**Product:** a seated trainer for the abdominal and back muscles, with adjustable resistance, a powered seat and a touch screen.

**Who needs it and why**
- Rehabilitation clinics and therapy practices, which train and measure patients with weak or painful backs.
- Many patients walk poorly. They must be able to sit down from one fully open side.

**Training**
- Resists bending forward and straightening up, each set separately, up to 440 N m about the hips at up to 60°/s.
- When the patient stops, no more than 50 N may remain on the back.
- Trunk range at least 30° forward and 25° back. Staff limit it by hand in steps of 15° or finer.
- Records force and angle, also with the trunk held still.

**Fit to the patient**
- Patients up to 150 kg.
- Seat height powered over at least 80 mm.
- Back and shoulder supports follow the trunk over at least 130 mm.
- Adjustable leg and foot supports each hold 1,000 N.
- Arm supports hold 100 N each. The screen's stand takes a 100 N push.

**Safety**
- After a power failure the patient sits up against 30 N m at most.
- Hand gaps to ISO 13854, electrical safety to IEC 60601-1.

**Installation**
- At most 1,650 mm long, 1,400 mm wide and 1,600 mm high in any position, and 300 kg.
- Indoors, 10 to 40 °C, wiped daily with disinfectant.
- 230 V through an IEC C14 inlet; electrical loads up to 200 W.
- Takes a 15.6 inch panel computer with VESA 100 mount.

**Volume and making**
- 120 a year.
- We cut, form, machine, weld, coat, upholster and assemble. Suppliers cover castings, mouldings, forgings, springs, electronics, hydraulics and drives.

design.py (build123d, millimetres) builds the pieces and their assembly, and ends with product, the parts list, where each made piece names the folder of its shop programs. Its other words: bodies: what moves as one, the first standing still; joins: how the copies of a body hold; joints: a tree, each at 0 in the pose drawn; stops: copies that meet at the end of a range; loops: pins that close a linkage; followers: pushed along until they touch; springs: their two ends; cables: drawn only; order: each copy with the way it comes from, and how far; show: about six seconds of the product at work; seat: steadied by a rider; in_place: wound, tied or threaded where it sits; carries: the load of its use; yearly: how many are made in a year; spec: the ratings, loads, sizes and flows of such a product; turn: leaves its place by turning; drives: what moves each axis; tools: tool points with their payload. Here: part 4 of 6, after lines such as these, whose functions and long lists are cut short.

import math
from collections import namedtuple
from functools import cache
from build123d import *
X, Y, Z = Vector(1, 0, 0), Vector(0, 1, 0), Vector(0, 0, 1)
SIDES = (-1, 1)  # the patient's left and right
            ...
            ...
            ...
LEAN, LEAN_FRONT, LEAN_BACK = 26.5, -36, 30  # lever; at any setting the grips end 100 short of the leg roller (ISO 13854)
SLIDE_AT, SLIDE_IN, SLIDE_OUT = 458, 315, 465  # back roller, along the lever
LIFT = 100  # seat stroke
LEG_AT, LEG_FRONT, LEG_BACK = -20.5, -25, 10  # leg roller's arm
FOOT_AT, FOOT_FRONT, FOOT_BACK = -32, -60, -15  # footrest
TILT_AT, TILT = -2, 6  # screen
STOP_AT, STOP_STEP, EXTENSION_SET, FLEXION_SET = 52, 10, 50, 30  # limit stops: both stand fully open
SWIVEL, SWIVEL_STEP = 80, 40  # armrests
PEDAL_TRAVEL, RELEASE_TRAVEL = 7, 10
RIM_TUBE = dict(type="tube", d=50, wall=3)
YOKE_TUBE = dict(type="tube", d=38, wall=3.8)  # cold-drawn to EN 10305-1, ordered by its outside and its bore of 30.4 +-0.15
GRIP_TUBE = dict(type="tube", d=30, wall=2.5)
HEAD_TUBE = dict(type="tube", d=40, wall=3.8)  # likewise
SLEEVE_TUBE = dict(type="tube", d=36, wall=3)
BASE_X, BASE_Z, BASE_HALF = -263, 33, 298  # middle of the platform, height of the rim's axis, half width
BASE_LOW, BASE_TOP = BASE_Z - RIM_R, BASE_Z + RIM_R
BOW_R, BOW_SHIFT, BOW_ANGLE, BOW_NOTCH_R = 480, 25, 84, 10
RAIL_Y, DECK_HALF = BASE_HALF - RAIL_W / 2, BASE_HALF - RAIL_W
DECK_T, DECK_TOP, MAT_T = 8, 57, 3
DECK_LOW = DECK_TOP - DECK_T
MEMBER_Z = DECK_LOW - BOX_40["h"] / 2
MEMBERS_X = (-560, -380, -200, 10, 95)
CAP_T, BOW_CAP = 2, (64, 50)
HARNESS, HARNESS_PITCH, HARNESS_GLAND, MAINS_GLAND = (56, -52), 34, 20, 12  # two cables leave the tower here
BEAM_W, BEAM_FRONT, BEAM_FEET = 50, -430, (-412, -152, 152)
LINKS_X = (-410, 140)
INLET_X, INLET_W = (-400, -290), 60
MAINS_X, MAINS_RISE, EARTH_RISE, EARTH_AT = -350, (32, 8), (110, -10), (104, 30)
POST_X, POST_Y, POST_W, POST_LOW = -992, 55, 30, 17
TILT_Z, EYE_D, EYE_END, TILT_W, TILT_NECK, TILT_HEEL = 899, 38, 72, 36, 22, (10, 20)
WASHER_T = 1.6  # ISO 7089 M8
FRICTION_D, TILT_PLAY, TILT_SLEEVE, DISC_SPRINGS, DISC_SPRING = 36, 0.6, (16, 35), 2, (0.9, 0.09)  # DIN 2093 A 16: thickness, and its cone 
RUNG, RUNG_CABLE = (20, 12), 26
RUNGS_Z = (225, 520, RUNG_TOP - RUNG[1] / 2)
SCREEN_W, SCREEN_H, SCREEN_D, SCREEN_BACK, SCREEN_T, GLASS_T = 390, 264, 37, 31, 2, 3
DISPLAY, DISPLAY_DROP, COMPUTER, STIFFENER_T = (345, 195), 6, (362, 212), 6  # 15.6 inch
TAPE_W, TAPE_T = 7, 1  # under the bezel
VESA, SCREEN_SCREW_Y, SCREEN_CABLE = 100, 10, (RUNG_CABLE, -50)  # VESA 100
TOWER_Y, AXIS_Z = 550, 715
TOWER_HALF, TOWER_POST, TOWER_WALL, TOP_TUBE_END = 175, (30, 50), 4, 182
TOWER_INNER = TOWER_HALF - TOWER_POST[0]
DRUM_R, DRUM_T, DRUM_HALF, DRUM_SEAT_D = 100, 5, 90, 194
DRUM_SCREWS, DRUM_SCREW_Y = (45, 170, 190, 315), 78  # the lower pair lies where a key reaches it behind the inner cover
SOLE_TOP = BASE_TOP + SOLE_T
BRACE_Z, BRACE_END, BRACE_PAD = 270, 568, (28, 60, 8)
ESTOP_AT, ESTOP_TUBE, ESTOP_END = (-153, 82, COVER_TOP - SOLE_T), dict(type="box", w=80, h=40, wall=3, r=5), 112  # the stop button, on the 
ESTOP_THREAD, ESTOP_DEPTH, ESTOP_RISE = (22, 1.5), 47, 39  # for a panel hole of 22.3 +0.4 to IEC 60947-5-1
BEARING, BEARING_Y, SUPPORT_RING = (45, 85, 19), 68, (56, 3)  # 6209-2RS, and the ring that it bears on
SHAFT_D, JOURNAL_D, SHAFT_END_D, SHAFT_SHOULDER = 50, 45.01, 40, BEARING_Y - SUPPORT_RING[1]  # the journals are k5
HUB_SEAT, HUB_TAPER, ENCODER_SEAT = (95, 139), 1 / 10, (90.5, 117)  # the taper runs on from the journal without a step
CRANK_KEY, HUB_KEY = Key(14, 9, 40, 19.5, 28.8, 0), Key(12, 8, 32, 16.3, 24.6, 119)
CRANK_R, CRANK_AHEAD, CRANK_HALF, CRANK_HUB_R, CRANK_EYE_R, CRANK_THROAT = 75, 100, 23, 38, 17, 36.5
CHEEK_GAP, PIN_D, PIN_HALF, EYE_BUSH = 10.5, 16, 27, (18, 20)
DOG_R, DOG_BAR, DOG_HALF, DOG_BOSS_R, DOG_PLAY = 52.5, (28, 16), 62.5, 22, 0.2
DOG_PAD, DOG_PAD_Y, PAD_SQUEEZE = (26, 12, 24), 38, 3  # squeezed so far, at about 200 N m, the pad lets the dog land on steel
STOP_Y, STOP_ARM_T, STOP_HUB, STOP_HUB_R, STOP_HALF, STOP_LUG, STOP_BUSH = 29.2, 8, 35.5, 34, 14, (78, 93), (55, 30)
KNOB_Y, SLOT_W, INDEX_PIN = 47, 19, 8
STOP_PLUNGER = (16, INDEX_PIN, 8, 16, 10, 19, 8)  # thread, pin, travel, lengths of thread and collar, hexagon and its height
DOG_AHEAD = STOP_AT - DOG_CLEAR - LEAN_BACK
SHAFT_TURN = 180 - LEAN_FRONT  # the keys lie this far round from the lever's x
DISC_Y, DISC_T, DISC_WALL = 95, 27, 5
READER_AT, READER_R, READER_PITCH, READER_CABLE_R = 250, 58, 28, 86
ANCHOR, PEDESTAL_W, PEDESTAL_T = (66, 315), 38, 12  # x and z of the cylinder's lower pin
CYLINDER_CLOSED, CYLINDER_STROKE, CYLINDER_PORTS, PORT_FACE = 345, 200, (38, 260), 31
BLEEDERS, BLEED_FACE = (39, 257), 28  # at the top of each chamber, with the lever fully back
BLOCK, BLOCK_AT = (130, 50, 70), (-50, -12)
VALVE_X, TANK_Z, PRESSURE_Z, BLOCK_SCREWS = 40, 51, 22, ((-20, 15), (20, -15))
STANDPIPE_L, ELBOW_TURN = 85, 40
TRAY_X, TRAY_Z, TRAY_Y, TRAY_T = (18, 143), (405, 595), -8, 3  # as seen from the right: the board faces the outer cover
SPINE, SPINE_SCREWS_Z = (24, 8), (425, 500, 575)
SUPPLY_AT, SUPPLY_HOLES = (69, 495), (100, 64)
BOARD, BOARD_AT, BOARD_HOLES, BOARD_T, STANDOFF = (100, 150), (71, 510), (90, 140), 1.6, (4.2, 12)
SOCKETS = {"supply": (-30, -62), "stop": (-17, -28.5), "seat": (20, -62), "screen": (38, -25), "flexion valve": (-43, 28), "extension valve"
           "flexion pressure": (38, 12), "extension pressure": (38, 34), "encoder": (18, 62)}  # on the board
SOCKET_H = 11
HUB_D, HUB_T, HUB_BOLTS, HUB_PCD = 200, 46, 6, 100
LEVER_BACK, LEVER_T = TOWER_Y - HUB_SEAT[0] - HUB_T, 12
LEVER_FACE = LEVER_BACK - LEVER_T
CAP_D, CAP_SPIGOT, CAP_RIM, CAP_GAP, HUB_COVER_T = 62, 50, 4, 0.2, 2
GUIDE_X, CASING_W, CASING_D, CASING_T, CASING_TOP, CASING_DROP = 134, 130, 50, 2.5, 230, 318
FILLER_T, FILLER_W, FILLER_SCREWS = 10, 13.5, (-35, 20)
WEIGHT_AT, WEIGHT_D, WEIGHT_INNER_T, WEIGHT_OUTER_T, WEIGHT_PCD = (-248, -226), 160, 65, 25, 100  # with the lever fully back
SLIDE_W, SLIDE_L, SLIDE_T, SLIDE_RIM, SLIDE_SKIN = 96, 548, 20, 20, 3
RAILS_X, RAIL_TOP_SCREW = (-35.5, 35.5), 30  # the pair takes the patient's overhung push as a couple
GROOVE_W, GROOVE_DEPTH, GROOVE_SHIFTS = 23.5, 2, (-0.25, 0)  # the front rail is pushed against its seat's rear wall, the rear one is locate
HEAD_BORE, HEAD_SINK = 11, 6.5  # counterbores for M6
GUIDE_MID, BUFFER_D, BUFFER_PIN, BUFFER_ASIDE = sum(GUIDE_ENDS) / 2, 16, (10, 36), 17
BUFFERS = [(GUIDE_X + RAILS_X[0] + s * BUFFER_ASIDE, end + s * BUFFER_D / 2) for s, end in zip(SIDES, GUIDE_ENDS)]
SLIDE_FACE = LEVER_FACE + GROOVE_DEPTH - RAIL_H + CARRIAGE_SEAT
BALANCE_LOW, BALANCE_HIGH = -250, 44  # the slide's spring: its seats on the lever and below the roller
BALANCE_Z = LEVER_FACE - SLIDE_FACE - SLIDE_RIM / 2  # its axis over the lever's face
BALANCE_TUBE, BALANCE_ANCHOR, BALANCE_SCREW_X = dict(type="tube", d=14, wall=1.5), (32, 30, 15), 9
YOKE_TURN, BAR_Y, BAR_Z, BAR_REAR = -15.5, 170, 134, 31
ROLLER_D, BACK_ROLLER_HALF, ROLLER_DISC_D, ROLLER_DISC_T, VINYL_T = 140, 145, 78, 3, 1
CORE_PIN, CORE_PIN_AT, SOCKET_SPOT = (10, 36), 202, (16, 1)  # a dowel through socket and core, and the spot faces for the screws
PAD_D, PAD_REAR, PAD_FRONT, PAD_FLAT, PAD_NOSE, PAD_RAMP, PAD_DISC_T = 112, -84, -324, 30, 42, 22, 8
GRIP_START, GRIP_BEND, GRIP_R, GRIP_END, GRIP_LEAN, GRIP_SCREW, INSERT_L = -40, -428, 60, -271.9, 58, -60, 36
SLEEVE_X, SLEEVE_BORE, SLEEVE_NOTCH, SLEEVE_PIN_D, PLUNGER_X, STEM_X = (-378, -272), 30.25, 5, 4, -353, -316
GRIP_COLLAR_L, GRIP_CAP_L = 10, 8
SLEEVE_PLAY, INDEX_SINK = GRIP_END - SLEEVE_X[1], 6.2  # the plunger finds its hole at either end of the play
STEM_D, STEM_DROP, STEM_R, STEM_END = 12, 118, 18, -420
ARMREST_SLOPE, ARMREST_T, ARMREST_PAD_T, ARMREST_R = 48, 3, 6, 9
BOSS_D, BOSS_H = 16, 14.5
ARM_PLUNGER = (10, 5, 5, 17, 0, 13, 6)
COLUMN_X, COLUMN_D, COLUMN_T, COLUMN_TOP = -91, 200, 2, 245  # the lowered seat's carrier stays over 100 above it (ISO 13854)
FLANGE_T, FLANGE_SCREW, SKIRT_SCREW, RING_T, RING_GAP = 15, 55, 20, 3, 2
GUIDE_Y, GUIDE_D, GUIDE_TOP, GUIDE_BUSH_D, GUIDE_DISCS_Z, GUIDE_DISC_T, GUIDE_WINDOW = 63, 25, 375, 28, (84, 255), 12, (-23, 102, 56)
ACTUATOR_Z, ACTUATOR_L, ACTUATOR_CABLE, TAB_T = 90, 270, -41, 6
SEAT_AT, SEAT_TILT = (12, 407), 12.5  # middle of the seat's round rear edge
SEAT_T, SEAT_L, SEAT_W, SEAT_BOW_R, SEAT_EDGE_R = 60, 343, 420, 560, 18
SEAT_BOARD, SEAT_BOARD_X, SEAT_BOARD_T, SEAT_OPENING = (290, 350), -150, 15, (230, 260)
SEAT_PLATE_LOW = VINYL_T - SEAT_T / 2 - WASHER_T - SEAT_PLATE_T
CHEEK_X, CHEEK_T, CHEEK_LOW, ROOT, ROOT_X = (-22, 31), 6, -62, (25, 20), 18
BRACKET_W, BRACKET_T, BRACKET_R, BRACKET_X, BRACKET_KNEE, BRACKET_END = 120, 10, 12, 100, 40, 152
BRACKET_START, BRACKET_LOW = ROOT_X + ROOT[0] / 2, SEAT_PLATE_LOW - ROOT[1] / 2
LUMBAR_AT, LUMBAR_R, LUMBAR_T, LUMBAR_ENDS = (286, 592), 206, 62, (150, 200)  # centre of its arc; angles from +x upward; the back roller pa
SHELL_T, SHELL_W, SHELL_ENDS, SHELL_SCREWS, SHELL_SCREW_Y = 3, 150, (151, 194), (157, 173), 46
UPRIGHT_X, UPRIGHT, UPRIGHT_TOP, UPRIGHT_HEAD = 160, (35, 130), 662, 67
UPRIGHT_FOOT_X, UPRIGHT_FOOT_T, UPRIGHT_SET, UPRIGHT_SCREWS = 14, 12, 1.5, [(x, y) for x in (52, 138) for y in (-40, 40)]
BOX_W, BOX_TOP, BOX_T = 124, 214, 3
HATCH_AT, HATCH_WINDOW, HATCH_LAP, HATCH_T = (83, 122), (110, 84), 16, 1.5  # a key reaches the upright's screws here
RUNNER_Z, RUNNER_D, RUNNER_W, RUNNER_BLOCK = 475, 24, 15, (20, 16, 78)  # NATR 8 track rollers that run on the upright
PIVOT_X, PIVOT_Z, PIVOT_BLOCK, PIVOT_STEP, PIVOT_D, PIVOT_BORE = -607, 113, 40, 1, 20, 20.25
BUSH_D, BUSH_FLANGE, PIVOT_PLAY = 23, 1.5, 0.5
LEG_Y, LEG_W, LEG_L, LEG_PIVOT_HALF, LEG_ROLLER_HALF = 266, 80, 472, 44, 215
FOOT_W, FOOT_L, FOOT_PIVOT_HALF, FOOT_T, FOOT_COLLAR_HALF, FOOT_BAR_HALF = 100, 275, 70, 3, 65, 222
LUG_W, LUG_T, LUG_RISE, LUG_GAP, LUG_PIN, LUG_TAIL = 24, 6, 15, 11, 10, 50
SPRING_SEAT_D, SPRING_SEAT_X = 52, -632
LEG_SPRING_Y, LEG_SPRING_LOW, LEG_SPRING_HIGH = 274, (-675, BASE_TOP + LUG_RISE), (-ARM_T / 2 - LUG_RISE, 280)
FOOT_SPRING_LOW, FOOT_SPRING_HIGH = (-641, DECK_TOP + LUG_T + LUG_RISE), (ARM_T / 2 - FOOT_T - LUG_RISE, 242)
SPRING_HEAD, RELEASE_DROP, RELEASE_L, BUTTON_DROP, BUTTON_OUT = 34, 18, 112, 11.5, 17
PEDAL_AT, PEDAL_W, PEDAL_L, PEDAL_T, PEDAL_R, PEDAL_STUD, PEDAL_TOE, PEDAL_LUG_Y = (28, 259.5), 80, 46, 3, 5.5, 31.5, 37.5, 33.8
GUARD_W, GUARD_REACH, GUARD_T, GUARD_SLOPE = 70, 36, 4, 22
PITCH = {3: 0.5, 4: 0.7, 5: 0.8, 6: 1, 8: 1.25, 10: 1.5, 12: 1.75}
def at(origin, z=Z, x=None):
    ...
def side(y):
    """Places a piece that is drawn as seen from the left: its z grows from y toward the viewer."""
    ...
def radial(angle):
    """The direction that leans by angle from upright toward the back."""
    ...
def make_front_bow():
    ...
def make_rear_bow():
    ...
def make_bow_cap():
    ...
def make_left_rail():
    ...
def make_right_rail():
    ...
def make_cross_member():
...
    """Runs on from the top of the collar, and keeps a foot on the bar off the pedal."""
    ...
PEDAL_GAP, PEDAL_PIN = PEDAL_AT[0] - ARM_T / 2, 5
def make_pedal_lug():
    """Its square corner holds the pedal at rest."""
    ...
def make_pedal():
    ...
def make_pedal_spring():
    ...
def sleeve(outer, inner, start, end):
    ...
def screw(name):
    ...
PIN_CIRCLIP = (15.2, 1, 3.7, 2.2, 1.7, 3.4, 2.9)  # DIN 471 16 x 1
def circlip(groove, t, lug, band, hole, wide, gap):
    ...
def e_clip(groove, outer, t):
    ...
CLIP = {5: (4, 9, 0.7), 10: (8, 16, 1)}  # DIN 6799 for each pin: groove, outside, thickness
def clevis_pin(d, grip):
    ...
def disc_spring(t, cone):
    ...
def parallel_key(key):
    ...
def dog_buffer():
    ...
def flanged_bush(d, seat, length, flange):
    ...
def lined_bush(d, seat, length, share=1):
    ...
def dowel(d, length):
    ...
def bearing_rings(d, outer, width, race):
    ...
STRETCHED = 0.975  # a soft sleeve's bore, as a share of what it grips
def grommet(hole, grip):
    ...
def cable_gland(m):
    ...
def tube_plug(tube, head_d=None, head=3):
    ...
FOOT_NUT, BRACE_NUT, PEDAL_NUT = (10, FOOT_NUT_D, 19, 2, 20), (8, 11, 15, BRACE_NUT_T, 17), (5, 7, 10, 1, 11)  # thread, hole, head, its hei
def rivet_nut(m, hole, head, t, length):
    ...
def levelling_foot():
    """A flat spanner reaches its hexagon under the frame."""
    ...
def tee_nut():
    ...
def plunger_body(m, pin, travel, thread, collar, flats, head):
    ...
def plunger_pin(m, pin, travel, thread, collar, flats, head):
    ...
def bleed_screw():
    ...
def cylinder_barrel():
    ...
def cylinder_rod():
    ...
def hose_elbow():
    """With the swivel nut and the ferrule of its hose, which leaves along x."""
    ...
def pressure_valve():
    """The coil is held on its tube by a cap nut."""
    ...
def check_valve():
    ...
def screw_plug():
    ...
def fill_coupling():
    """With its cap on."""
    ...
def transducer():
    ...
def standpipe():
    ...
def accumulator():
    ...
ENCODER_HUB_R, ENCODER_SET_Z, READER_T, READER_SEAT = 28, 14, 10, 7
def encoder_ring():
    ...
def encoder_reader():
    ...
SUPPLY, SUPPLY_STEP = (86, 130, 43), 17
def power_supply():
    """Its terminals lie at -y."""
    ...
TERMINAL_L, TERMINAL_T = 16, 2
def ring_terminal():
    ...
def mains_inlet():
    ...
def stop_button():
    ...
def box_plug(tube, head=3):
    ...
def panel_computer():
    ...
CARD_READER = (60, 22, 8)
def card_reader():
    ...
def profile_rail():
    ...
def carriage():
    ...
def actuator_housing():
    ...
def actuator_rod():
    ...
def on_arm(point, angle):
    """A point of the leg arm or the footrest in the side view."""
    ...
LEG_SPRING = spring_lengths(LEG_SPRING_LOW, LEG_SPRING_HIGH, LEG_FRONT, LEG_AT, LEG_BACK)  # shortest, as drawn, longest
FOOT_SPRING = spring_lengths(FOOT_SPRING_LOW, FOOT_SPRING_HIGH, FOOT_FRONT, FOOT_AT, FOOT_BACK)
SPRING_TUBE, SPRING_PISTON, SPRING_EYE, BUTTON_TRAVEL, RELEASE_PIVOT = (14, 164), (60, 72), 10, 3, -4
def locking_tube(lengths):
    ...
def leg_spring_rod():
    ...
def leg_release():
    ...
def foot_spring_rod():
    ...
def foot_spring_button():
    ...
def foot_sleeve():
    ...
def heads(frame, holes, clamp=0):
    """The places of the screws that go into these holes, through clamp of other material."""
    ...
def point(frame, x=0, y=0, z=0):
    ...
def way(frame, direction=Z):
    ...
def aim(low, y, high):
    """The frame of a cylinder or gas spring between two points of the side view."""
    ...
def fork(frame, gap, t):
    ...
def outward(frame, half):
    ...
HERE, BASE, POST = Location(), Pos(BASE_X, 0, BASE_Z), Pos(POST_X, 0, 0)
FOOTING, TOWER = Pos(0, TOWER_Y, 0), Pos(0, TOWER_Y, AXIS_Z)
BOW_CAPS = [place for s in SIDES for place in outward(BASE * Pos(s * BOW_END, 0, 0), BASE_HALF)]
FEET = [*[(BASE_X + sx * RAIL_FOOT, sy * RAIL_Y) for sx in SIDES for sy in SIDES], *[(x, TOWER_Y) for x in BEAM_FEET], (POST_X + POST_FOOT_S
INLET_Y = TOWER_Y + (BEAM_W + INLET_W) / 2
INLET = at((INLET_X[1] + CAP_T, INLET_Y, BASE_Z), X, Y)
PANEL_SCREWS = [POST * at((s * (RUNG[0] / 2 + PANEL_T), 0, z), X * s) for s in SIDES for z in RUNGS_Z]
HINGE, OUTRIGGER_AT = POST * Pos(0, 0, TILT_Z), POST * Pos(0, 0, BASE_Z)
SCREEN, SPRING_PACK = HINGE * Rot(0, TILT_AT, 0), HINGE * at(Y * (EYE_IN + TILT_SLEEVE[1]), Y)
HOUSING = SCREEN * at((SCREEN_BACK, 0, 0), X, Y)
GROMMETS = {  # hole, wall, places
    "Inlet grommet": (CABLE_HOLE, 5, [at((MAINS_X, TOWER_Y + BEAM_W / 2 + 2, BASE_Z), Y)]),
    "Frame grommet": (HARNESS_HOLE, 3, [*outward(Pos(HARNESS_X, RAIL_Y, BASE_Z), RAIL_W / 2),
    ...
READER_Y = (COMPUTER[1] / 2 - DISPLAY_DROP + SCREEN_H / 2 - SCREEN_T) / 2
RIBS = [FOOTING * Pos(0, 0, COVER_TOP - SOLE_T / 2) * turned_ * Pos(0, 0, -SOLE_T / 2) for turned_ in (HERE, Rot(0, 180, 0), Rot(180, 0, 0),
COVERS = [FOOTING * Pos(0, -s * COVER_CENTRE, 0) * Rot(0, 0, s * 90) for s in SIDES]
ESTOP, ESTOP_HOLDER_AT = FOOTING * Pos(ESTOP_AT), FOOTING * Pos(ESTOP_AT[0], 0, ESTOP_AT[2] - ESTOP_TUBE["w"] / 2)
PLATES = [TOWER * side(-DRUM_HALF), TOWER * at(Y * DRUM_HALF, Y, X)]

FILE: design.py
DRUM_BOLTS = [TOWER * at(radial(a) * DRUM_R + Y * s * DRUM_SCREW_Y, radial(a)) for s in SIDES for a in DRUM_SCREWS]
SHAFT = TOWER * Rot(0, LEAN + SHAFT_TURN, 0)
*CRANK_KEYS, HUB_KEY_AT = [SHAFT * at((s * key.floor, -key.z, 0), X * s, Y) for key, s in KEY_SEATS]
CRANK_PIN, DOG = (TOWER * Rot(0, LEAN + ahead, 0) * Pos(0, 0, r) for ahead, r in ((CRANK_AHEAD, CRANK_R), (DOG_AHEAD, DOG_R)))
DOG_PADS = [DOG * Pos(s * (DOG_BAR[1] + DOG_PAD[1]) / 2, s * (DOG_PAD_Y + DOG_PAD[2] / 2), 0) for s in SIDES]  # flexion, extension
STOPS = outward(TOWER * Rot(0, STOP_AT - 90, 0), STOP_Y)  # flexion, extension
STOP_KNOBS = [stop * at((STOP_LUG[0], 0, KNOB_Y - STOP_Y), X) for stop in STOPS]
ENCODER, READER = SHAFT * at(Y * ENCODER_SEAT[0], Y, X), PLATES[1] * Rot(0, 0, READER_AT - 90)
ENCODER_SCREWS = [ENCODER * at(out * ENCODER_HUB_R + Z * ENCODER_SET_Z, out) for out in (X, Y)]
CYLINDER = aim(ANCHOR, TOWER_Y, Vector(CRANK_PIN.position.X, CRANK_PIN.position.Z))
PINS = [CRANK_PIN, CYLINDER]
CYLINDER_ELBOWS = [CYLINDER * at((-PORT_FACE, 0, z), -X, -Z) * Rot(0, 0, a) for z, a in zip(CYLINDER_PORTS, (0, -ELBOW_TURN))]
BLEED_SCREWS = [CYLINDER * at((0, BLEED_FACE, z), Y) for z in BLEEDERS]
VALVES = FOOTING * Pos(*BLOCK_AT, SOLE_TOP)
BLOCK_ELBOWS = [VALVES * at((s * VALVE_X, -BLOCK[1] / 2, PRESSURE_Z), -Y, Z) for s in SIDES]
TRANSDUCERS = [VALVES * at((s * VALVE_X, BLOCK[1] / 2, PRESSURE_Z), Y) for s in SIDES]
PRESSURE_VALVES = [VALVES * Pos(s * VALVE_X, 0, BLOCK[2]) for s in SIDES]
CHECK_VALVES, BLOCK_PLUGS = ([VALVES * at((s * BLOCK[0] / 2, 0, z), X * s, Y) for s in SIDES] for z in (PRESSURE_Z, TANK_Z))
TRAY = FOOTING * at(Y * TRAY_Y, Y, -X)
CONTROLLER = TRAY * Pos(*BOARD_AT, STANDOFF[1])
POWER = TRAY * Pos(*SUPPLY_AT) * Rot(0, 180, 0)
EARTHS = [FOOTING * at((*EARTH_AT, SOLE_TOP + n * TERMINAL_T), Z, X * s) for n, s in enumerate((1, -1))]  # from the inlet, and on to the supply

LEVER = Pos(0, 0, AXIS_Z) * Rot(0, LEAN, 0)
BACK, FACE = LEVER * side(LEVER_BACK), LEVER * side(LEVER_FACE)
GROOVE, SLIDE = FACE * Pos(0, 0, -GROOVE_DEPTH), LEVER * Pos(GUIDE_X, 0, SLIDE_AT)
CAP = FACE * Pos(0, 0, HUB_COVER_T + CAP_GAP)
BALANCE = FACE * at((GUIDE_X, BALANCE_LOW, BALANCE_Z), Y, -X)
YOKE = SLIDE * Rot(0, YOKE_TURN, 0)
AXLE, CORE_PIN_PLACE = YOKE * at((0, 0, 0), Y, X), YOKE * at((0, CORE_PIN_AT, CORE_PIN[1] / 2), -Z)
BARS = [YOKE * Pos(0, s * BAR_Y, BAR_Z) for s in SIDES]
GRIPS = [bar * Rot(90 - s * GRIP_LEAN, 0, 0) for s, bar in zip(SIDES, BARS)]
SWIVELS = [bar * Pos(0, s * 2 * GRIP_R * sin(GRIP_LEAN), 2 * GRIP_R * cos(GRIP_LEAN)) for s, bar in zip(SIDES, BARS)]
SLEEVES = [swivel * Rot(-s * (GRIP_LEAN + SWIVEL / 2), 0, 0) for s, swivel in zip(SIDES, SWIVELS)]
ARM_KNOBS = [swivel * Rot(-s * GRIP_LEAN, 0, 0) * Pos(PLUNGER_X, 0, SLEEVE_R + BOSS_H - ARM_PLUNGER[3]) for s, swivel in zip(SIDES, SWIVELS)]
ARMRESTS = [swivel * Pos(0, 0, -STEM_DROP) * Rot(s * (90 - ARMREST_SLOPE) - 90, 0, 0) * Pos(0, 0, s * (STEM_D + ARMREST_T) / 2) for s, swivel in zip(SIDES, SWIVELS)]
STOP_PINS = [grip * at((STOP_PIN_X, 2 * GRIP_R + SLEEVE_R - 0.5, 0), Y) for grip in GRIPS]

COLUMN, SEAT = Pos(COLUMN_X, 0, 0), Pos(SEAT_AT[0], 0, SEAT_AT[1]) * Rot(0, SEAT_TILT, 0)
ACTUATOR = COLUMN * Pos(0, 0, ACTUATOR_Z)
ACTUATOR_PINS, ACTUATOR_GRIP = [ACTUATOR * Pos(0, 0, z) for z in (0, ACTUATOR_L)], 28.4
SEAT_BOARD_AT, LUMBAR = SEAT * Pos(0, 0, VINYL_T - SEAT_T / 2), Pos(LUMBAR_AT[0], 0, LUMBAR_AT[1]) * side(0)
ROOT_AT, CHEEK_WASHER = SEAT * Pos(ROOT_X, 0, BRACKET_LOW), (20, 10.5, 0, 2)  # ISO 7089 M10
CHEEK_BOLTS = outward(ROOT_AT, BRACKET_W / 2 + CHEEK_T)
RUNNERS = outward(SEAT * Pos(RUNNER_AT.X, 0, RUNNER_AT.Y), RUNNER_BLOCK[2] / 2)
UPRIGHT_AT, BRACE = Pos(UPRIGHT_X + UPRIGHT[0] / 2, 0, 0), Pos(BRACE_X, 0, BRACE_Z)
GUIDE_BUSHES = [COLUMN * at((0, s * GUIDE_Y, z), Z * up) for up, z in zip(SIDES, (GUIDE_DISCS_Z[0], GUIDE_DISCS_Z[1] + GUIDE_DISC_T)) for s in SIDES]
UPRIGHT_BOLTS = [Pos(*p, DECK_TOP + UPRIGHT_FOOT_T) for p in UPRIGHT_SCREWS]
SHELL_BOLTS = heads(SEAT * side(0), BRACKET_HOLES, SHELL_T)
SKIRT_BOLTS = heads(COLUMN, COLUMN_COVER_HOLES)

PIVOT = Pos(PIVOT_X, 0, PIVOT_Z)
FOOT, LEG = PIVOT * Rot(0, FOOT_AT, 0), PIVOT * Rot(0, LEG_AT, 0)
LEG_ROOT, LEG_TOP, FOOT_TOP = LEG * Pos(0, LEG_Y, 0), LEG * Pos(0, 0, LEG_L), FOOT * Pos(0, 0, FOOT_L)
LEG_STRUT = aim(LEG_SPRING_LOW, LEG_SPRING_Y, on_arm(LEG_SPRING_HIGH, LEG_AT))
FOOT_STRUT = aim(FOOT_SPRING_LOW, 0, on_arm(FOOT_SPRING_HIGH, FOOT_AT))
LEG_HEAD, FOOT_HEAD = LEG_STRUT * Pos(0, 0, LEG_SPRING[1]), FOOT_STRUT * Pos(0, 0, FOOT_SPRING[1])
SPRING_PINS = [Pos(LEG_STRUT.position), Pos(FOOT_STRUT.position), LEG * Pos(LEG_SPRING_HIGH[0], LEG_SPRING_Y, LEG_SPRING_HIGH[1]) * Rot(0, -90, 0),
               FOOT * Pos(FOOT_SPRING_HIGH[0], 0, FOOT_SPRING_HIGH[1]) * Rot(0, -90, 0)]
FORKS = [*SPRING_PINS[:3], SPRING_PINS[3] * Rot(0, 0, 180)]
LUG_GRIP = LUG_GAP + 2 * LUG_T + 0.4
RELEASE, BUTTON = LEG_HEAD * Pos(0, RELEASE_PIVOT, -RELEASE_DROP), FOOT_HEAD * at(Z * -BUTTON_DROP, X)
PEDAL, PEDAL_GRIP = FOOT * Pos(PEDAL_AT[0], 0, PEDAL_AT[1]), PEDAL_W + 0.4
PEDAL_COIL, PEDAL_TREAD = (PEDAL * at((x, 0, -PEDAL_STUD), X) for x in (-PEDAL_GAP, PEDAL_R + PEDAL_T))


SCREWS = {
    "Outrigger screw": ("ISO7380 M8x20", heads(OUTRIGGER_AT, OUTRIGGER_HOLES)),
    "Panel screw": ("ISO7380 M4x8", PANEL_SCREWS),
    "Tilt bolt": ("ISO4762 M8x90", [SPRING_PACK * Pos(0, 0, DISC_SPRINGS * DISC_SPRING[0] + DISC_SPRING[1])]),
    "Housing screw": ("ISO10642 M5x16", heads(HOUSING * Pos(0, 0, SCREEN_T), STIFFENER_HOLES)),
    "VESA screw": ("ISO7380 M4x16", [HOUSING * at((x, y, 0), -Z) for x, y in corners((0, 0), (VESA, VESA))]),
    "Cover screw": ("ISO7380 M6x12", heads(COVERS[1], OUTER_COVER_HOLES)),
    "Dog screw": ("ISO4762 M8x25", heads(SHAFT * side(CRANK_HALF), DOG_SCREW_HOLES)),
    "Drum screw": ("ISO7380 M6x16", DRUM_BOLTS),
    "Encoder screw": ("ISO4026 M4x8", ENCODER_SCREWS),
    "Reader screw": ("ISO4762 M3x12", [PLATES[1] * Pos(p + Z * READER_SEAT) for p in READER_SCREWS]),
    "Disc screw": ("ISO10642 M8x20", [SHAFT * at(Y * (DISC_Y + DISC_T), Y)]),
    "Valve block screw": ("ISO4762 M6x80", [VALVES * Pos(*p, BLOCK[2]) for p in BLOCK_SCREWS]),
    "Supply screw": ("ISO4762 M3x6", [TRAY * Pos(*p, TRAY_T) for p in SUPPLY_SCREWS]),
    "Board screw": ("ISO4762 M3x6", [CONTROLLER * Pos(*p, BOARD_T) for p in corners((0, 0), BOARD_HOLES)]),
    "Earth screw": ("ISO4762 M5x12", [EARTHS[1] * Pos(0, 0, TERMINAL_T)]),
    "Tray screw": ("ISO4762 M5x10", [TRAY * Pos(SPINE_X, z, TRAY_T) for z in SPINE_SCREWS_Z]),
    "Hub screw": ("ISO10642 M10x30", heads(BACK, LEVER_PLATE_HOLES[:HUB_BOLTS])),
    "Centre screw": ("ISO10642 M12x40", [CAP * Pos(0, 0, CAP_RIM)]),
    "Weight screw": ("ISO4762 M10x40", heads(FACE * LEVEL * Pos(*WEIGHT_AT), INNER_WEIGHT_HOLES, LEVER_T + WEIGHT_SEAT)),
    "Casing screw": ("ISO4762 M5x20", [BACK * at(p, -Z) for p in CASING_SCREWS]),
    "Rail screw": ("ISO4762 M6x20", [BACK * at((*p, 0), -Z) for p in GUIDE_SCREWS if p not in UNDER_HUB]),
    "Sunk rail screw": ("ISO4762 M6x12", [BACK * at((*p, HEAD_SINK), -Z) for p in UNDER_HUB]),
    "Slide screw": ("ISO4762 M6x14", heads(SLIDE * side(SLIDE_FACE), SLIDE_PLATE_HOLES, -HEAD_SINK)),
    "Core screw": ("ISO7380 M8x16", heads(AXLE, SOCKET_HOLES, -SOCKET_SPOT[1])),
    "Grip screw": ("ISO7380 M8x16", [place for grip in GRIPS for place in heads(grip, SHOULDER_BAR_HOLES)]),
    "Flange screw": ("ISO7380 M8x25", [COLUMN * Pos(*p, FLANGE_TOP) for p in FLANGE_SCREWS]),
    "Upright screw": ("ISO4762 M10x25", [place * Pos(0, 0, CHEEK_WASHER[3]) for place in UPRIGHT_BOLTS]),
    "Hatch screw": ("ISO7380 M4x6", heads(side(BOX_W / 2), BOX_SIDE_HOLES, HATCH_T)),
    "Skirt screw": ("ISO7380 M5x12", SKIRT_BOLTS),
    "Seat screw": ("ISO4762 M8x25", [SEAT * at((x, y, SEAT_PLATE_LOW), -Z) for x, y in SEAT_FIXINGS]),
    "Cheek screw": ("ISO4762 M10x20", [place * Pos(0, 0, CHEEK_WASHER[3]) for place in CHEEK_BOLTS]),
    "Lumbar screw": ("ISO7380 M6x12", SHELL_BOLTS),
    "Runner screw": ("ISO4762 M8x25", [runner * Pos(0, 0, RUNNER_W) for runner in RUNNERS]),
    "Brace bolt": ("ISO7380 M8x55", heads(BRACE, CROSS_TUBE_HOLES)),
    "Pedal screw": ("ISO4026 M5x20", [PEDAL_TREAD * Pos(0, 0, -1)]),  # set to 1 off the gas spring's button
    "Pin screw": ("ISO4026 M6x10", [PIVOT * at(((UNDER_CHROME - PIVOT_BLOCK) / 2, y, 0), -X) for y in BLOCKS_Y]),
}


def screws(name):
    return [place * screw(SCREWS[name][0]) for place in SCREWS[name][1]]


def grommets(name):
    return [place * grommet(*GROMMETS[name][:2]) for place in GROMMETS[name][2]]


if __name__ == "__main__":
    bow_cap, cross_member, beam_cap, screen_post, post_rung = make_bow_cap(), make_cross_member(), make_beam_cap(), make_screen_post(), make_post_rung()
    top_tube, cover_rib, inner_rib, pedestal, cylinder_pin = make_top_tube(), make_cover_rib(), make_inner_rib(), make_pedestal(), make_cylinder_pin()

    crank_spacer, stop_arm, casing_top, shoulder_bar, loop_grip = make_crank_spacer(), make_stop_arm(), make_casing_top(), make_shoulder_bar(), make_loop_grip()
    shoulder_foam, shoulder_cover, shoulder_disc, back_roller_disc = make_shoulder_foam(), make_shoulder_cover(), make_shoulder_disc(), make_back_roller_disc()
    plunger_boss, armrest_stem, armrest_plate, armrest_pad = make_plunger_boss(), make_armrest_stem(), make_armrest_plate(), make_armrest_pad()
    guide_shaft, guide_disc, seat_cheek, pivot_block = make_guide_shaft(), make_guide_disc(), make_seat_cheek(), make_pivot_block()
    spring_lug, arm_lug, pedal_lug, stop_shutter, grip_insert = make_spring_lug(), make_arm_lug(), make_pedal_lug(), make_stop_shutter(), make_grip_insert()
    footrest_lug, grip_collar, guide_socket, (main_inner, main_outer) = make_footrest_lug(), make_grip_collar(), make_guide_socket(), bearing_rings(*BEARING, 58)
    assembly = Compound(children=[
        # platform
        BASE * Pos(0, -RAIL_Y, 0) * Rot(0, 0, 180) * make_left_rail(),  # Left rail-1
        BASE * Pos(0, RAIL_Y, 0) * make_right_rail(),  # Right rail-1
        BASE * Pos(-BOW_SHIFT, 0, 0) * Rot(0, 0, 180) * make_front_bow(),  # Front bow-1
        BASE * Pos(BOW_SHIFT, 0, 0) * make_rear_bow(),  # Rear bow-1
        *[place * bow_cap for place in BOW_CAPS],  # Bow cap
        *[Pos(x, 0, MEMBER_Z) * cross_member for x in MEMBERS_X],  # Cross member
        Pos(0, 0, DECK_LOW) * make_deck_plate(),  # Deck plate-1
        Pos(0, 0, DECK_TOP) * make_deck_mat(),  # Deck mat-1
        Pos(LINKS_X[0], 0, MEMBER_Z) * make_front_link(),  # Front link-1
        Pos(LINKS_X[1], 0, MEMBER_Z) * make_rear_link(),  # Rear link-1
        Pos(0, 0, DECK_LOW) * make_floor_plate(),  # Floor plate-1
        Pos(0, TOWER_Y, BASE_Z) * make_floor_beam(),  # Floor beam-1
        *[at((x, TOWER_Y, BASE_Z), X * s, Y) * beam_cap for s, x in zip(SIDES, (BEAM_FRONT, TOWER_HALF))],  # Beam cap
        Pos(0, INLET_Y, BASE_Z) * make_inlet_box(),  # Inlet box-1
        INLET * Pos(0, 0, -CAP_T) * make_inlet_plate(),  # Inlet plate-1
        at((INLET_X[0], INLET_Y, BASE_Z), -X, Y) * make_inlet_cap(),  # Inlet cap-1
        INLET * mains_inlet(),  # Mains inlet-1
        *grommets("Inlet grommet"),  # Inlet grommet
        *grommets("Frame grommet"),  # Frame grommet
        *grommets("Deck grommet"),  # Deck grommet
        *grommets("Bow grommet"),  # Bow grommet
        *grommets("Lid grommet"),  # Lid grommet
        *grommets("Rung grommet"),  # Rung grommet
        *grommets("Panel grommet"),  # Panel grommet
        *grommets("Screen grommet"),  # Screen grommet
        *[FOOTING * Pos(*p, SOLE_TOP) * cable_gland(MAINS_GLAND) for p in MAINS_GLANDS],  # Cable gland
        *[FOOTING * Pos(*p, SOLE_TOP) * cable_gland(HARNESS_GLAND) for p in HARNESS_GLANDS],  # Split gland
        *[at((x, y, BASE_LOW), -Z) * rivet_nut(*FOOT_NUT) for x, y in FEET],  # Foot nut
        *[Pos(x, y, 0) * levelling_foot() for x, y in FEET],  # Levelling foot
        # screen and post
        OUTRIGGER_AT * side(TONGUE_Y) * make_post_tongue(),  # Post tongue-1
        OUTRIGGER_AT * make_outrigger(),  # Outrigger-1
        *screws("Outrigger screw"),  # Outrigger screw
        POST * make_post_foot(),  # Post foot-1
        POST * Pos(0, 0, BASE_LOW) * make_post_foot_sole(),  # Post foot sole-1
        POST * Pos(0, 0, POST_FOOT.end) * make_post_foot_lid(),  # Post foot lid-1
        *[POST * Pos(0, s * POST_Y, 0) * screen_post for s in SIDES],  # Screen post
        *[POST * Pos(0, 0, z) * post_rung for z in RUNGS_Z],  # Post rung
        POST * at(X * RUNG[0] / 2, X, Y) * make_post_panel(),  # Post panel-1
        POST * at(X * -RUNG[0] / 2, -X, -Y) * make_post_back(),  # Post back-1
        *screws("Panel screw"),  # Panel screw
        HINGE * at((0, 0, 0), Y, X) * make_plain_tilt_eye(),  # Plain tilt eye-1
        HINGE * side(0) * make_tapped_tilt_eye(),  # Tapped tilt eye-1
        *[place * sleeve(FRICTION_D, 8.4, 0, WASHER_T) for place in outward(HINGE, TILT_W / 2)],  # Friction washer
        HINGE * at(Y * EYE_IN, Y) * sleeve(TILT_SLEEVE[0], 8.2, 0, TILT_SLEEVE[1]),  # Tilt sleeve-1
        *[SPRING_PACK * Pos(0, 0, n * DISC_SPRING[0]) * disc_spring(*DISC_SPRING) for n in range(DISC_SPRINGS)],  # Disc spring
        *screws("Tilt bolt"),  # Tilt bolt
        SCREEN * side(TILT_W / 2) * make_tilt_block(),  # Tilt block-1
        HOUSING * make_screen_housing(),  # Screen housing-1
        HOUSING * Pos(0, 0, SCREEN_T) * make_screen_stiffener(),  # Screen stiffener-1
        HOUSING * panel_computer(),  # Panel computer-1
        HOUSING * Pos(0, READER_Y, SCREEN_D - CARD_READER[2]) * card_reader(),  # Card reader-1
        HOUSING * Pos(0, -DISPLAY_DROP, SCREEN_D - TAPE_T) * make_bezel_tape(),  # Bezel tape-1
        HOUSING * Pos(0, 0, SCREEN_D) * make_screen_bezel(),  # Screen bezel-1
        *screws("Housing screw"),  # Housing screw
        *screws("VESA screw"),  # VESA screw
        # tower
        FOOTING * Pos(-TOWER_POST_X, 0, 0) * make_front_post(),  # Front post-1
        FOOTING * Pos(TOWER_POST_X, 0, 0) * make_rear_post(),  # Rear post-1
        *[TOWER * Rot(0, 0, a) * top_tube for a in (0, 180)],  # Top tube
        *[TOWER * at(X * s * TOP_TUBE_END, X * s) * tube_plug(RIM_TUBE) for s in SIDES],  # Top tube plug
        TOWER * Rot(0, 180, 0) * side(0) * make_drum(),  # Drum-1
        FOOTING * Pos(0, 0, BASE_TOP) * make_tower_sole(),  # Tower sole-1
        *[place * cover_rib for place in RIBS[:2]],  # Cover rib
        *[place * inner_rib for place in RIBS[2:]],  # Inner rib
        COVERS[0] * make_tower_cover(),  # Tower cover-1
        COVERS[1] * make_outer_cover(),  # Outer cover-1
        ESTOP_HOLDER_AT * make_button_holder(),  # Button holder-1
        ESTOP_HOLDER_AT * at(Y * ESTOP_END, Y, Z) * box_plug(ESTOP_TUBE),  # Holder plug-1
        ESTOP * stop_button(),  # Stop button-1
        ESTOP * Pos(0, 0, -ESTOP_TUBE["wall"]) * sleeve(29, ESTOP_THREAD[0], -6, 0),  # Button nut-1
        *screws("Cover screw"),  # Cover screw
        *[place * pedestal for place in fork(FOOTING * Pos(ANCHOR[0], 0, 0), 2 * CHEEK_GAP, PEDESTAL_T)],  # Pedestal
        FOOTING * Pos(-SPINE_X, TRAY_Y - SPINE[1] / 2, 0) * make_tray_spine(),  # Tray spine-1
        at((TOWER_HALF, TOWER_Y, BRACE_Z), X) * rivet_nut(*BRACE_NUT),  # Brace nut-1
        # main shaft
        SHAFT * side(0) * make_main_shaft(),  # Main shaft-1
        SHAFT * side(CRANK_HALF) * make_crank(),  # Crank-1
        *[place * parallel_key(CRANK_KEY) for place in CRANK_KEYS],  # Crank key
        HUB_KEY_AT * parallel_key(HUB_KEY),  # Hub key-1
        DOG * make_dog(),  # Dog-1
        *screws("Dog screw"),  # Dog screw
        *[place * dog_buffer() for place in DOG_PADS],  # Dog buffer
        *[place * crank_spacer for place in outward(SHAFT, CRANK_HALF)],  # Crank spacer
        *[place * stop_arm for place in STOPS],  # Stop arm
        *[place * Pos(0, 0, STOP_HUB - STOP_BUSH[1]) * lined_bush(SHAFT_D, *STOP_BUSH) for place in STOPS],  # Stop bush
        *[place * Pos(0, 0, KNOB_Y - STOP_Y) * stop_shutter for place in STOPS],  # Stop shutter
        *[place * plunger_body(*STOP_PLUNGER) for place in STOP_KNOBS],  # Stop plunger
        *[place * plunger_pin(*STOP_PLUNGER) for place in STOP_KNOBS],  # Stop knob
        *[place * sleeve(SUPPORT_RING[0], BEARING[0] + 0.1, 0, SUPPORT_RING[1]) for place in outward(SHAFT, SHAFT_SHOULDER)],  # Support ring
        *[place * main_inner for place in outward(TOWER, BEARING_Y)],  # Main bearing inner
        *[place * main_outer for place in outward(TOWER, BEARING_Y)],  # Main bearing outer
        PLATES[0] * make_inner_bearing_plate(),  # Inner bearing plate-1
        PLATES[1] * make_outer_bearing_plate(),  # Outer bearing plate-1
        *screws("Drum screw"),  # Drum screw
        ENCODER * encoder_ring(),  # Encoder ring-1
        READER * encoder_reader(),  # Encoder reader-1
        *screws("Encoder screw"),  # Encoder screw
        *screws("Reader screw"),  # Reader screw
        SHAFT * at(Y * DISC_Y, Y, X) * make_outer_disc(),  # Outer disc-1
        *screws("Disc screw"),  # Disc screw
        # hydraulics
        CYLINDER * cylinder_barrel(),  # Cylinder barrel-1
        Location(CRANK_PIN.position, CYLINDER.orientation) * cylinder_rod(),  # Cylinder rod-1
        *[pin * side(EYE_BUSH[1] / 2) * lined_bush(PIN_D, *EYE_BUSH, share=0.5) for pin in PINS],  # Eye bush
        *[place * bleed_screw() for place in BLEED_SCREWS],  # Bleed screw
        *[pin * side(0) * cylinder_pin for pin in PINS],  # Cylinder pin
        *[place * circlip(*PIN_CIRCLIP) for pin in PINS for place in outward(pin, CRANK_HALF + 0.25)],  # Pin circlip
        *[place * hose_elbow() for place in CYLINDER_ELBOWS + BLOCK_ELBOWS],  # Hose elbow
        VALVES * make_valve_block(),  # Valve block-1
        *screws("Valve block screw"),  # Valve block screw
        *[place * pressure_valve() for place in PRESSURE_VALVES],  # Pressure valve
        *[place * check_valve() for place in CHECK_VALVES],  # Check valve
        *[place * screw_plug() for place in BLOCK_PLUGS],  # Gallery plug
        VALVES * at(FILL_PORT, Y) * fill_coupling(),  # Fill coupling-1
        *[place * transducer() for place in TRANSDUCERS],  # Pressure transducer
        VALVES * Pos(0, 0, BLOCK[2]) * standpipe(),  # Standpipe-1
        VALVES * Pos(0, 0, BLOCK[2] + STANDPIPE_L) * accumulator(),  # Accumulator-1
        # electrics
        TRAY * make_equipment_tray(),  # Equipment tray-1
        POWER * power_supply(),  # Power supply-1
        CONTROLLER * make_controller_board(),  # Controller board-1
        *[TRAY * Pos(*p) * sleeve(STANDOFF[0], 3, 0, STANDOFF[1]) for p in BOARD_SCREWS],  # Board standoff
        *[place * ring_terminal() for place in EARTHS],  # Earth terminal
        *screws("Supply screw"),  # Supply screw
        *screws("Board screw"),  # Board screw
        *screws("Earth screw"),  # Earth screw
        *screws("Tray screw"),  # Tray screw
        # lever
        SHAFT * side(-HUB_SEAT[0]) * make_lever_hub(),  # Lever hub-1
        BACK * make_lever_plate(),  # Lever plate-1
        FACE * make_hub_cover(),  # Hub cover-1
        CAP * make_centre_cap(),  # Centre cap-1
        FACE * LEVEL * Pos(*WEIGHT_ARM_AT, CASING_D / 2) * make_weight_arm(),  # Weight arm-1
        FACE * LEVEL * Pos(*WEIGHT_AT) * make_inner_weight(),  # Inner weight-1
        BACK * LEVEL * Pos(*WEIGHT_AT) * make_outer_weight(),  # Outer weight-1
        FACE * make_lever_casing(),  # Lever casing-1
        *[FACE * at((x, CASING_TOP, 0), -Y, X) * casing_top for x, _ in TOP_FILLERS],  # Casing top
        FACE * LEVEL * at((FOOT_FILLER_AT[0], FILLER_T - CASING_DROP, 0), -Y, X) * make_casing_foot(),  # Casing foot-1
        *[GROOVE * Pos(GUIDE_X + x, GUIDE_MID) * profile_rail() for x in RAILS_X],  # Profile rail
        *[BACK * Pos(*p) * dowel(*BUFFER_PIN) for p in BUFFERS],  # Buffer pin
        *[FACE * Pos(*p) * sleeve(BUFFER_D, BUFFER_PIN[0] * STRETCHED, 0, BUFFER_PIN[1] - LEVER_T) for p in BUFFERS],  # Slide buffer
        BALANCE * Pos(0, -BALANCE_Z, -BALANCE_ANCHOR[2]) * make_spring_anchor(),  # Spring anchor-1
        BALANCE * make_spring_guide(),  # Spring guide-1
        BALANCE * make_balance_spring(),  # Balance spring-1
        *screws("Hub screw"),  # Hub screw
        *screws("Centre screw"),  # Centre screw
        *screws("Weight screw"),  # Weight screw
        *screws("Casing screw"),  # Casing screw
        *screws("Rail screw"),  # Rail screw
        *screws("Sunk rail screw"),  # Sunk rail screw
        # slide and shoulder unit
        *[GROOVE * Pos(GUIDE_X + x, SLIDE_AT + y) * carriage() for x, y in CARRIAGES_AT],  # Carriage
        SLIDE * side(SLIDE_FACE) * make_slide_plate(),  # Slide plate-1
        SLIDE * side(SLIDE_FACE + SLIDE_RIM) * make_slide_rim(),  # Slide rim-1
        SLIDE * side(SLIDE_FACE + SLIDE_RIM + SLIDE_SKIN) * make_slide_back(),  # Slide back-1
        SLIDE * side(SLIDE_FACE + SLIDE_RIM) * make_slide_spine(),  # Slide spine-1
        *screws("Slide screw"),  # Slide screw
        AXLE * make_axle_socket(),  # Axle socket-1
        YOKE * make_roller_core(),  # Roller core-1
        YOKE * Pos(0, -BAR_Y, 0) * make_elbow_stub(),  # Elbow stub-1
        YOKE * Pos(0, -BAR_Y, 0) * make_left_post(),  # Left post-1
        YOKE * Pos(0, BAR_Y, 0) * make_right_post(),  # Right post-1
        *screws("Core screw"),  # Core screw
        CORE_PIN_PLACE * dowel(*CORE_PIN),  # Core pin-1
        YOKE * side(0) * make_back_roller_foam(),  # Back roller foam-1
        YOKE * side(0) * make_back_roller_cover(),  # Back roller cover-1
        *[place * back_roller_disc for place in outward(YOKE, BACK_ROLLER_HALF)],  # Back roller disc
        *[grip * shoulder_bar for grip in GRIPS],  # Shoulder bar
        *[place * tube_plug(YOKE_TUBE, head=2) for place in (*[bar * at(X * BAR_REAR, X) for bar in BARS], LEG_TOP * at(Y * LEG_AXLE.end, Y))],  # Bar plug
        *[bar * shoulder_foam for bar in BARS],  # Shoulder foam
        *[bar * shoulder_cover for bar in BARS],  # Shoulder cover
        *[bar * at(X * PAD_FRONT, -X) * shoulder_disc for bar in BARS],  # Shoulder disc
        *[grip * loop_grip for grip in GRIPS],  # Loop grip
        *[grip * at(X * GRIP_START, -X, Z) * grip_insert for grip in GRIPS],  # Grip insert
        *[swivel * Pos(SLEEVE_X[0] - SLEEVE_PLAY, 0, 0) * grip_collar for swivel in SWIVELS],  # Grip collar
        *screws("Grip screw"),  # Grip screw
        *[swivel * at(X * GRIP_END, X) * tube_plug(GRIP_TUBE, SLEEVE_TUBE["d"], GRIP_CAP_L) for swivel in SWIVELS],  # Grip plug
        *[place * sleeve(SLEEVE_PIN_D + 0.04, 2.4, -8, 0) for place in STOP_PINS],  # Swivel pin
        SLEEVES[0] * make_left_sleeve(),  # Left sleeve-1
        SLEEVES[1] * make_right_sleeve(),  # Right sleeve-1
        *[place * Pos(0, 0, ARM_PLUNGER[3] - BOSS_H) * plunger_boss for place in ARM_KNOBS],  # Plunger boss
        *[place * plunger_body(*ARM_PLUNGER) for place in ARM_KNOBS],  # Armrest plunger
        *[place * plunger_pin(*ARM_PLUNGER) for place in ARM_KNOBS],  # Armrest knob
        *[swivel * armrest_stem for swivel in SWIVELS],  # Armrest stem
        *[place * armrest_plate for place in ARMRESTS],  # Armrest plate
        *[place * Pos(0, 0, s * (ARMREST_T + ARMREST_PAD_T) / 2) * armrest_pad for s, place in zip(SIDES, ARMRESTS)],  # Armrest pad
        # column and seat
        COLUMN * Pos(0, 0, DECK_TOP) * make_column_flange(),  # Column flange-1
        ACTUATOR * side(TAB_T / 2) * make_actuator_tab(),  # Actuator tab-1
        *[COLUMN * Pos(0, s * GUIDE_Y, 0) * guide_socket for s in SIDES],  # Guide socket
        *[COLUMN * Pos(0, s * GUIDE_Y, 0) * guide_shaft for s in SIDES],  # Guide shaft
        COLUMN * make_column_cover(),  # Column cover-1
        COLUMN * Pos(0, 0, COLUMN_TOP - RING_T) * make_column_ring(),  # Column ring-1
        ACTUATOR * actuator_housing(),  # Actuator housing-1
        ACTUATOR * actuator_rod(),  # Actuator rod-1
        *[pin * side(-ACTUATOR_GRIP / 2) * clevis_pin(ACTUATOR_PIN, ACTUATOR_GRIP) for pin in ACTUATOR_PINS],  # Actuator pin
        *[pin * at(Y * ACTUATOR_GRIP / 2, Y, -Z) * e_clip(*CLIP[ACTUATOR_PIN]) for pin in ACTUATOR_PINS],  # Actuator clip
        COLUMN * make_lifting_tube(),  # Lifting tube-1
        ACTUATOR_PINS[1] * side(TAB_T / 2) * make_lift_bridge(),  # Lift bridge-1

        *[COLUMN * Pos(0, 0, z) * guide_disc for z in GUIDE_DISCS_Z],  # Guide disc
        *[place * flanged_bush(GUIDE_D, GUIDE_BUSH_D, GUIDE_DISC_T, 35) for place in GUIDE_BUSHES],  # Guide bush
        *screws("Flange screw"),  # Flange screw
        *screws("Skirt screw"),  # Skirt screw
        SEAT * Pos(0, 0, SEAT_PLATE_LOW) * make_seat_plate(),  # Seat plate-1
        *[place * seat_cheek for place in fork(SEAT, BRACKET_W, CHEEK_T)],  # Seat cheek
        SEAT_BOARD_AT * make_seat_board(),  # Seat board-1
        SEAT * make_seat_foam(),  # Seat foam-1
        SEAT * make_seat_cover(),  # Seat cover-1
        *[SEAT_BOARD_AT * Pos(*p, SEAT_BOARD_T) * tee_nut() for p in SEAT_FIXINGS],  # Tee nut
        *[SEAT_BOARD_AT * Pos(*p, -WASHER_T) * sleeve(16, 8.4, 0, WASHER_T) for p in SEAT_FIXINGS],  # Seat washer
        *screws("Seat screw"),  # Seat screw
        ROOT_AT * side(0) * make_bracket_root(),  # Bracket root-1
        *[place * sleeve(*CHEEK_WASHER) for place in CHEEK_BOLTS],  # Cheek washer
        *screws("Cheek screw"),  # Cheek screw
        SEAT * side(0) * make_lumbar_bracket(),  # Lumbar bracket-1
        LUMBAR * make_lumbar_shell(),  # Lumbar shell-1
        LUMBAR * make_lumbar_pad(),  # Lumbar pad-1
        SEAT * side(0) * Pos(RUNNER_BAR_X, RUNNER_AT.Y) * make_runner_block(),  # Runner block-1
        *[place * sleeve(19, 8, 0, RUNNER_W) for place in RUNNERS],  # Runner inner
        *[place * sleeve(RUNNER_D, 19.06, 0.5, RUNNER_W - 0.5) for place in RUNNERS],  # Runner outer
        *screws("Lumbar screw"),  # Lumbar screw
        *screws("Runner screw"),  # Runner screw
        # rear upright
        UPRIGHT_AT * make_rear_upright(),  # Rear upright-1
        UPRIGHT_AT * Pos(0, 0, UPRIGHT_TOP) * make_upright_head(),  # Upright head-1
        *[place * tube_plug(HEAD_TUBE) for place in outward(UPRIGHT_AT * Pos(0, 0, UPRIGHT_TOP), UPRIGHT_HEAD)],  # Head plug
        Pos(0, 0, DECK_TOP) * make_upright_foot(),  # Upright foot-1
        HERE * make_low_box(),  # Low box-1
        side(BOX_W / 2) * make_low_box_side(),  # Low box side-1
        side(BOX_W / 2 + HATCH_T) * make_box_hatch(),  # Box hatch-1
        *screws("Hatch screw"),  # Hatch screw
        BRACE * make_cross_tube(),  # Cross tube-1
        BRACE * side(CROSS_TUBE.start) * make_cross_tube_cap(),  # Cross tube cap-1
        BRACE * at(Y * BRACE_END, Y, X) * make_cross_tube_plug(),  # Cross tube plug-1
        *[place * sleeve(*CHEEK_WASHER) for place in UPRIGHT_BOLTS],  # Upright washer
        *screws("Upright screw"),  # Upright screw
        *screws("Brace bolt"),  # Brace bolt
        # leg roller and footrest
        *[PIVOT * side(y + PIVOT_BLOCK / 2) * pivot_block for y in BLOCKS_Y],  # Pivot block
        *screws("Pin screw"),  # Pin screw
        PIVOT * side(0) * make_footrest_pin(),  # Footrest pin-1
        PIVOT * side(LEG_Y) * make_leg_pin(),  # Leg pin-1
        *[place * flanged_bush(PIVOT_D, BUSH_D, 20, 30) for place in outward(FOOT, FOOT_PIVOT_HALF) + outward(LEG_ROOT, LEG_PIVOT_HALF)],  # Pivot bush
        Pos(SPRING_SEAT_X, 0, DECK_TOP) * make_spring_seat(),  # Spring seat-1
        *[place * spring_lug for frame in FORKS[:2] for place in fork(frame, LUG_GAP, LUG_T)],  # Spring lug
        *[place * arm_lug for place in fork(FORKS[2], LUG_GAP, LUG_T)],  # Arm lug
        *[place * footrest_lug for place in fork(FORKS[3], LUG_GAP, LUG_T)],  # Footrest lug
        *[frame * side(-LUG_GRIP / 2) * clevis_pin(LUG_PIN, LUG_GRIP) for frame in SPRING_PINS],  # Spring pin
        *[frame * at(Y * LUG_GRIP / 2, Y, -Z) * e_clip(*CLIP[LUG_PIN]) for frame in SPRING_PINS],  # Spring clip
        LEG_ROOT * side(0) * make_leg_pivot_tube(),  # Leg pivot tube-1
        LEG_ROOT * make_leg_arm(),  # Leg arm-1
        LEG_TOP * make_leg_axle(),  # Leg axle-1
        LEG_TOP * side(0) * make_leg_roller_foam(),  # Leg roller foam-1
        LEG_TOP * side(0) * make_leg_roller_cover(),  # Leg roller cover-1
        LEG_TOP * side(-LEG_ROLLER_HALF) * make_leg_roller_cap(),  # Leg roller cap-1
        LEG_STRUT * locking_tube(LEG_SPRING),  # Leg spring tube-1
        LEG_HEAD * leg_spring_rod(),  # Leg spring rod-1
        RELEASE * leg_release(),  # Leg release-1
        FOOT * side(0) * make_footrest_pivot_tube(),  # Footrest pivot tube-1
        FOOT * make_footrest_arm(),  # Footrest arm-1
        FOOT_TOP * make_foot_bar_collar(),  # Foot bar collar-1
        FOOT_TOP * make_foot_bar(),  # Foot bar-1
        FOOT_TOP * Rot(0, GUARD_SLOPE, 0) * Pos(0, 0, HEAD_R - GUARD_T) * make_pedal_guard(),  # Pedal guard-1
        *[place * foot_sleeve() for place in outward(FOOT_TOP, FOOT_COLLAR_HALF)],  # Foot sleeve
        FOOT_STRUT * locking_tube(FOOT_SPRING),  # Footrest spring tube-1
        FOOT_HEAD * foot_spring_rod(),  # Footrest spring rod-1
        BUTTON * foot_spring_button(),  # Footrest spring button-1
        *[place * pedal_lug for place in fork(PEDAL, 2 * (PEDAL_LUG_Y - LUG_T), LUG_T)],  # Pedal lug
        *[place * sleeve(7, 5.2, 0, 3) for place in outward(PEDAL, PEDAL_LUG_Y)],  # Pedal spacer
        PEDAL * make_pedal(),  # Pedal-1
        PEDAL_TREAD * rivet_nut(*PEDAL_NUT),  # Pedal nut-1
        *screws("Pedal screw"),  # Pedal screw
        PEDAL_COIL * make_pedal_spring(),  # Pedal spring-1
        PEDAL * side(-PEDAL_GRIP / 2) * clevis_pin(PEDAL_PIN, PEDAL_GRIP),  # Pedal pin-1
        PEDAL * at(Y * PEDAL_GRIP / 2, Y, -Z) * e_clip(*CLIP[PEDAL_PIN]),  # Pedal clip-1
    ])

# ================================================================ the product
def made(material, finish, *names):
    return {name: {"folder": name.lower().replace(" ", "_"), "material": material, "finish": finish} for name in names}


def bought(name, material, finish, grams, *threads):
    return {"bought": name, "material": material, "finish": finish, "grams": grams, "threads": list(threads)}


def thread(male, d, start, end, pitch=0):
    start, end = ([0, 0, p] if isinstance(p, (int, float)) else list(p) for p in (start, end))
    return {"male": male, "d": d, "pitch": pitch or PITCH[d], "from": start, "to": end}


def copies(name, count=2, first=1):
    return [f"{name}-{n}" for n in range(first, first + count)]


def one(*names):
    return [f"{name}-1" for name in names]


def fasteners(*names):
    return [copy for name in names for copy in copies(name, len(SCREWS[name][1]))]


def join(kind, base, *others):
    return [[other, base, kind] for other in others]


def pairs(kind, first, second):
    return [[a, b, kind] for a, b in zip(first, second)]


def put(what, direction=None, travel=0):
    what = [what] if isinstance(what, str) else what
    return {"put": what, "from": list(direction), "travel": travel} if direction else {"put": what}


def along(what, *moves):
    return {"put": [what] if isinstance(what, str) else what, "path": [list(move) for move in moves]}


def each(name, places, travel, first=1):
    """One step for each copy, along its own z."""
    return [put(f"{name}-{n}", way(place), travel) for n, place in enumerate(places, first)]


def drive(name, travel=None):
    size, places = SCREWS[name]
    return each(name, places, travel or int(size.split("x")[1]) + 5)


def group(name, *steps_):
    return {"group": name, "steps": list(steps_)}


def both(name, travel, first=1):
    """A pair that comes from the left and the right."""
    return [put(f"{name}-{n}", Y * s, travel) for n, s in enumerate(SIDES, first)]


def by_hatch(name):
    """One step for each copy that goes to the upright's foot through the low box's side."""
    return [along(f"{name}-{n}", Z * 50, X * (HATCH_AT[0] - x), Y * 150) for n, (x, _) in enumerate(UPRIGHT_SCREWS, 1)]


def hinge(name, on, moves, frame, span=None, axis=Y, **more):
    return {"name": name, "type": "hinge", "on": on, "moves": moves, "at": point(frame), "axis": way(frame, axis), **({"range": span} if span else {}), **more}


def slide(name, on, moves, frame, span, **more):
    return {**hinge(name, on, moves, frame, span, Z, **more), "type": "slide"}


def stops(joint, span, low, high=None):
    return [{"joint": joint, "at": end, "between": pair} for end, pair in zip(span, (low, high or low))]


def cable(d, finish, *corners_, first="frame", last="frame", carried=2):
    """Laid in straight runs between the corners, with bends of over three diameters' radius. The last body carries so many of its points."""
    points = [Vector(corner) for corner in corners_]
    ways = [(b - a).normalized() for a, b in zip(points, points[1:])]
    through = [(points[0], ways[0])]
    for corner, before, after in zip(points[1:], ways, ways[1:]):
        back = 3.3 * d * tan(before.get_angle(after) / 2)
        through += [(corner - before * back, before), (corner + after * back, after)]
    through.append((points[-1], ways[-1]))
    return {"d": d, "finish": finish, "through": [[last if n >= len(through) - carried else first, [round(c, 2) for c in p], [round(c, 3) for c in w]] for n, (p, w) in enumerate(through)]}


def socket(name, stand=36):
    """The last two corners of a cable that is plugged into the board."""
    return [point(CONTROLLER, *SOCKETS[name], z) for z in (stand, SOCKET_H)]


def in_tower(*points):
    return [(x, TOWER_Y + y, z) for x, y, z in points]


def terminal(x, lead=45):
    """The last two corners of a wire that goes up into a terminal of the supply."""
    return [point(POWER, x, -SUPPLY[1] / 2 - down, 16) for down in (lead, 0)]


STEEL, STRONG, BRIGHT, ALUMINIUM = "mild steel S235", "structural steel S355", "steel C45", "aluminium 6061-T6"
TOUGH = "alloy steel 42CrMo4"  # bought quenched and tempered
PALE, ANTHRACITE, BLUE, VIOLET, BLACK = "#dcdcd8 paint", "#3c3c3e paint", "#0626a4 plastic", "#3232ea plastic", "#161616 plastic"
ZINC, OILED, CORD, EARTH_WIRE = "zinc steel", "blackened steel", "black rubber", "green plastic"
CYLINDER_NAME = "double-acting hydraulic cylinder, bore 32, rod 20, stroke 200, eyes 18 H7, G1/4, with bleed ports, 180 bar"
ACTUATOR_NAME = "electric linear actuator 24 V 4 A, 3000 N, 10 mm/s, stroke 100, self-locking, with end switches, Hall pulses and plug-in lead"
GUIDE_NAME, ENCODER_NAME = "profile rail size 25 x 318, tapped from below, with two low carriages, 36 high", "absolute magnetic ring encoder, bore 40, 18 bit, SSI, 5 V"
ESTOP_NAME = "emergency stop button M22x1.5, mushroom 40, twist to release, opening contact 24 V 10 A, with ring nut"
LEG_SPRING_NAME, FOOT_SPRING_NAME = (f"self-locking gas spring 10/28, rigid to 10 kN, stroke {stroke}, {force} N, eyes 10, with release {release}"
                                     for stroke, force, release in ((41, 150, "lever"), (35, 400, "button of 30 N")))
STOP_PLUNGER_NAME, ARM_PLUNGER_NAME = "index plunger M16x1.5, pin 8, travel 8, with collar and disc knob", "index plunger M10x1, pin 5, travel 5, with ball knob"
HANDS, COVERED = ("left", "right"), [("Shoulder", 1), ("Shoulder", 2), ("Back roller", 1), ("Leg roller", 1)]
RANGE = {"lever": [LEAN_FRONT - LEAN, LEAN_BACK - LEAN], "shoulder slide": [SLIDE_IN - SLIDE_AT, SLIDE_OUT - SLIDE_AT], "seat": [0, LIFT],
         "leg roller": [LEG_FRONT - LEG_AT, LEG_BACK - LEG_AT], "footrest": [FOOT_FRONT - FOOT_AT, FOOT_BACK - FOOT_AT], "screen": [-TILT - TILT_AT, TILT - TILT_AT],
         "flexion stop": [0, FLEXION_SET], "extension stop": [-EXTENSION_SET, 0], "pedal": [0, PEDAL_TRAVEL], "leg release": [0, RELEASE_TRAVEL],
         "leg spring": [round(n - LEG_SPRING[1], 2) for n in LEG_SPRING[::2]], "footrest spring": [round(n - FOOT_SPRING[1], 2) for n in FOOT_SPRING[::2]]}
PISTON_AT = (CRANK_PIN.position - CYLINDER.position).length - CYLINDER_CLOSED
ESTOP_WAY, ESTOP_LOW = (ESTOP_AT[0] + ESTOP_TUBE["h"] / 2 - ESTOP_TUBE["wall"] - TOWER_INNER) / 2, ESTOP_AT[2] - ESTOP_DEPTH - 19  # where its lead enters the holder
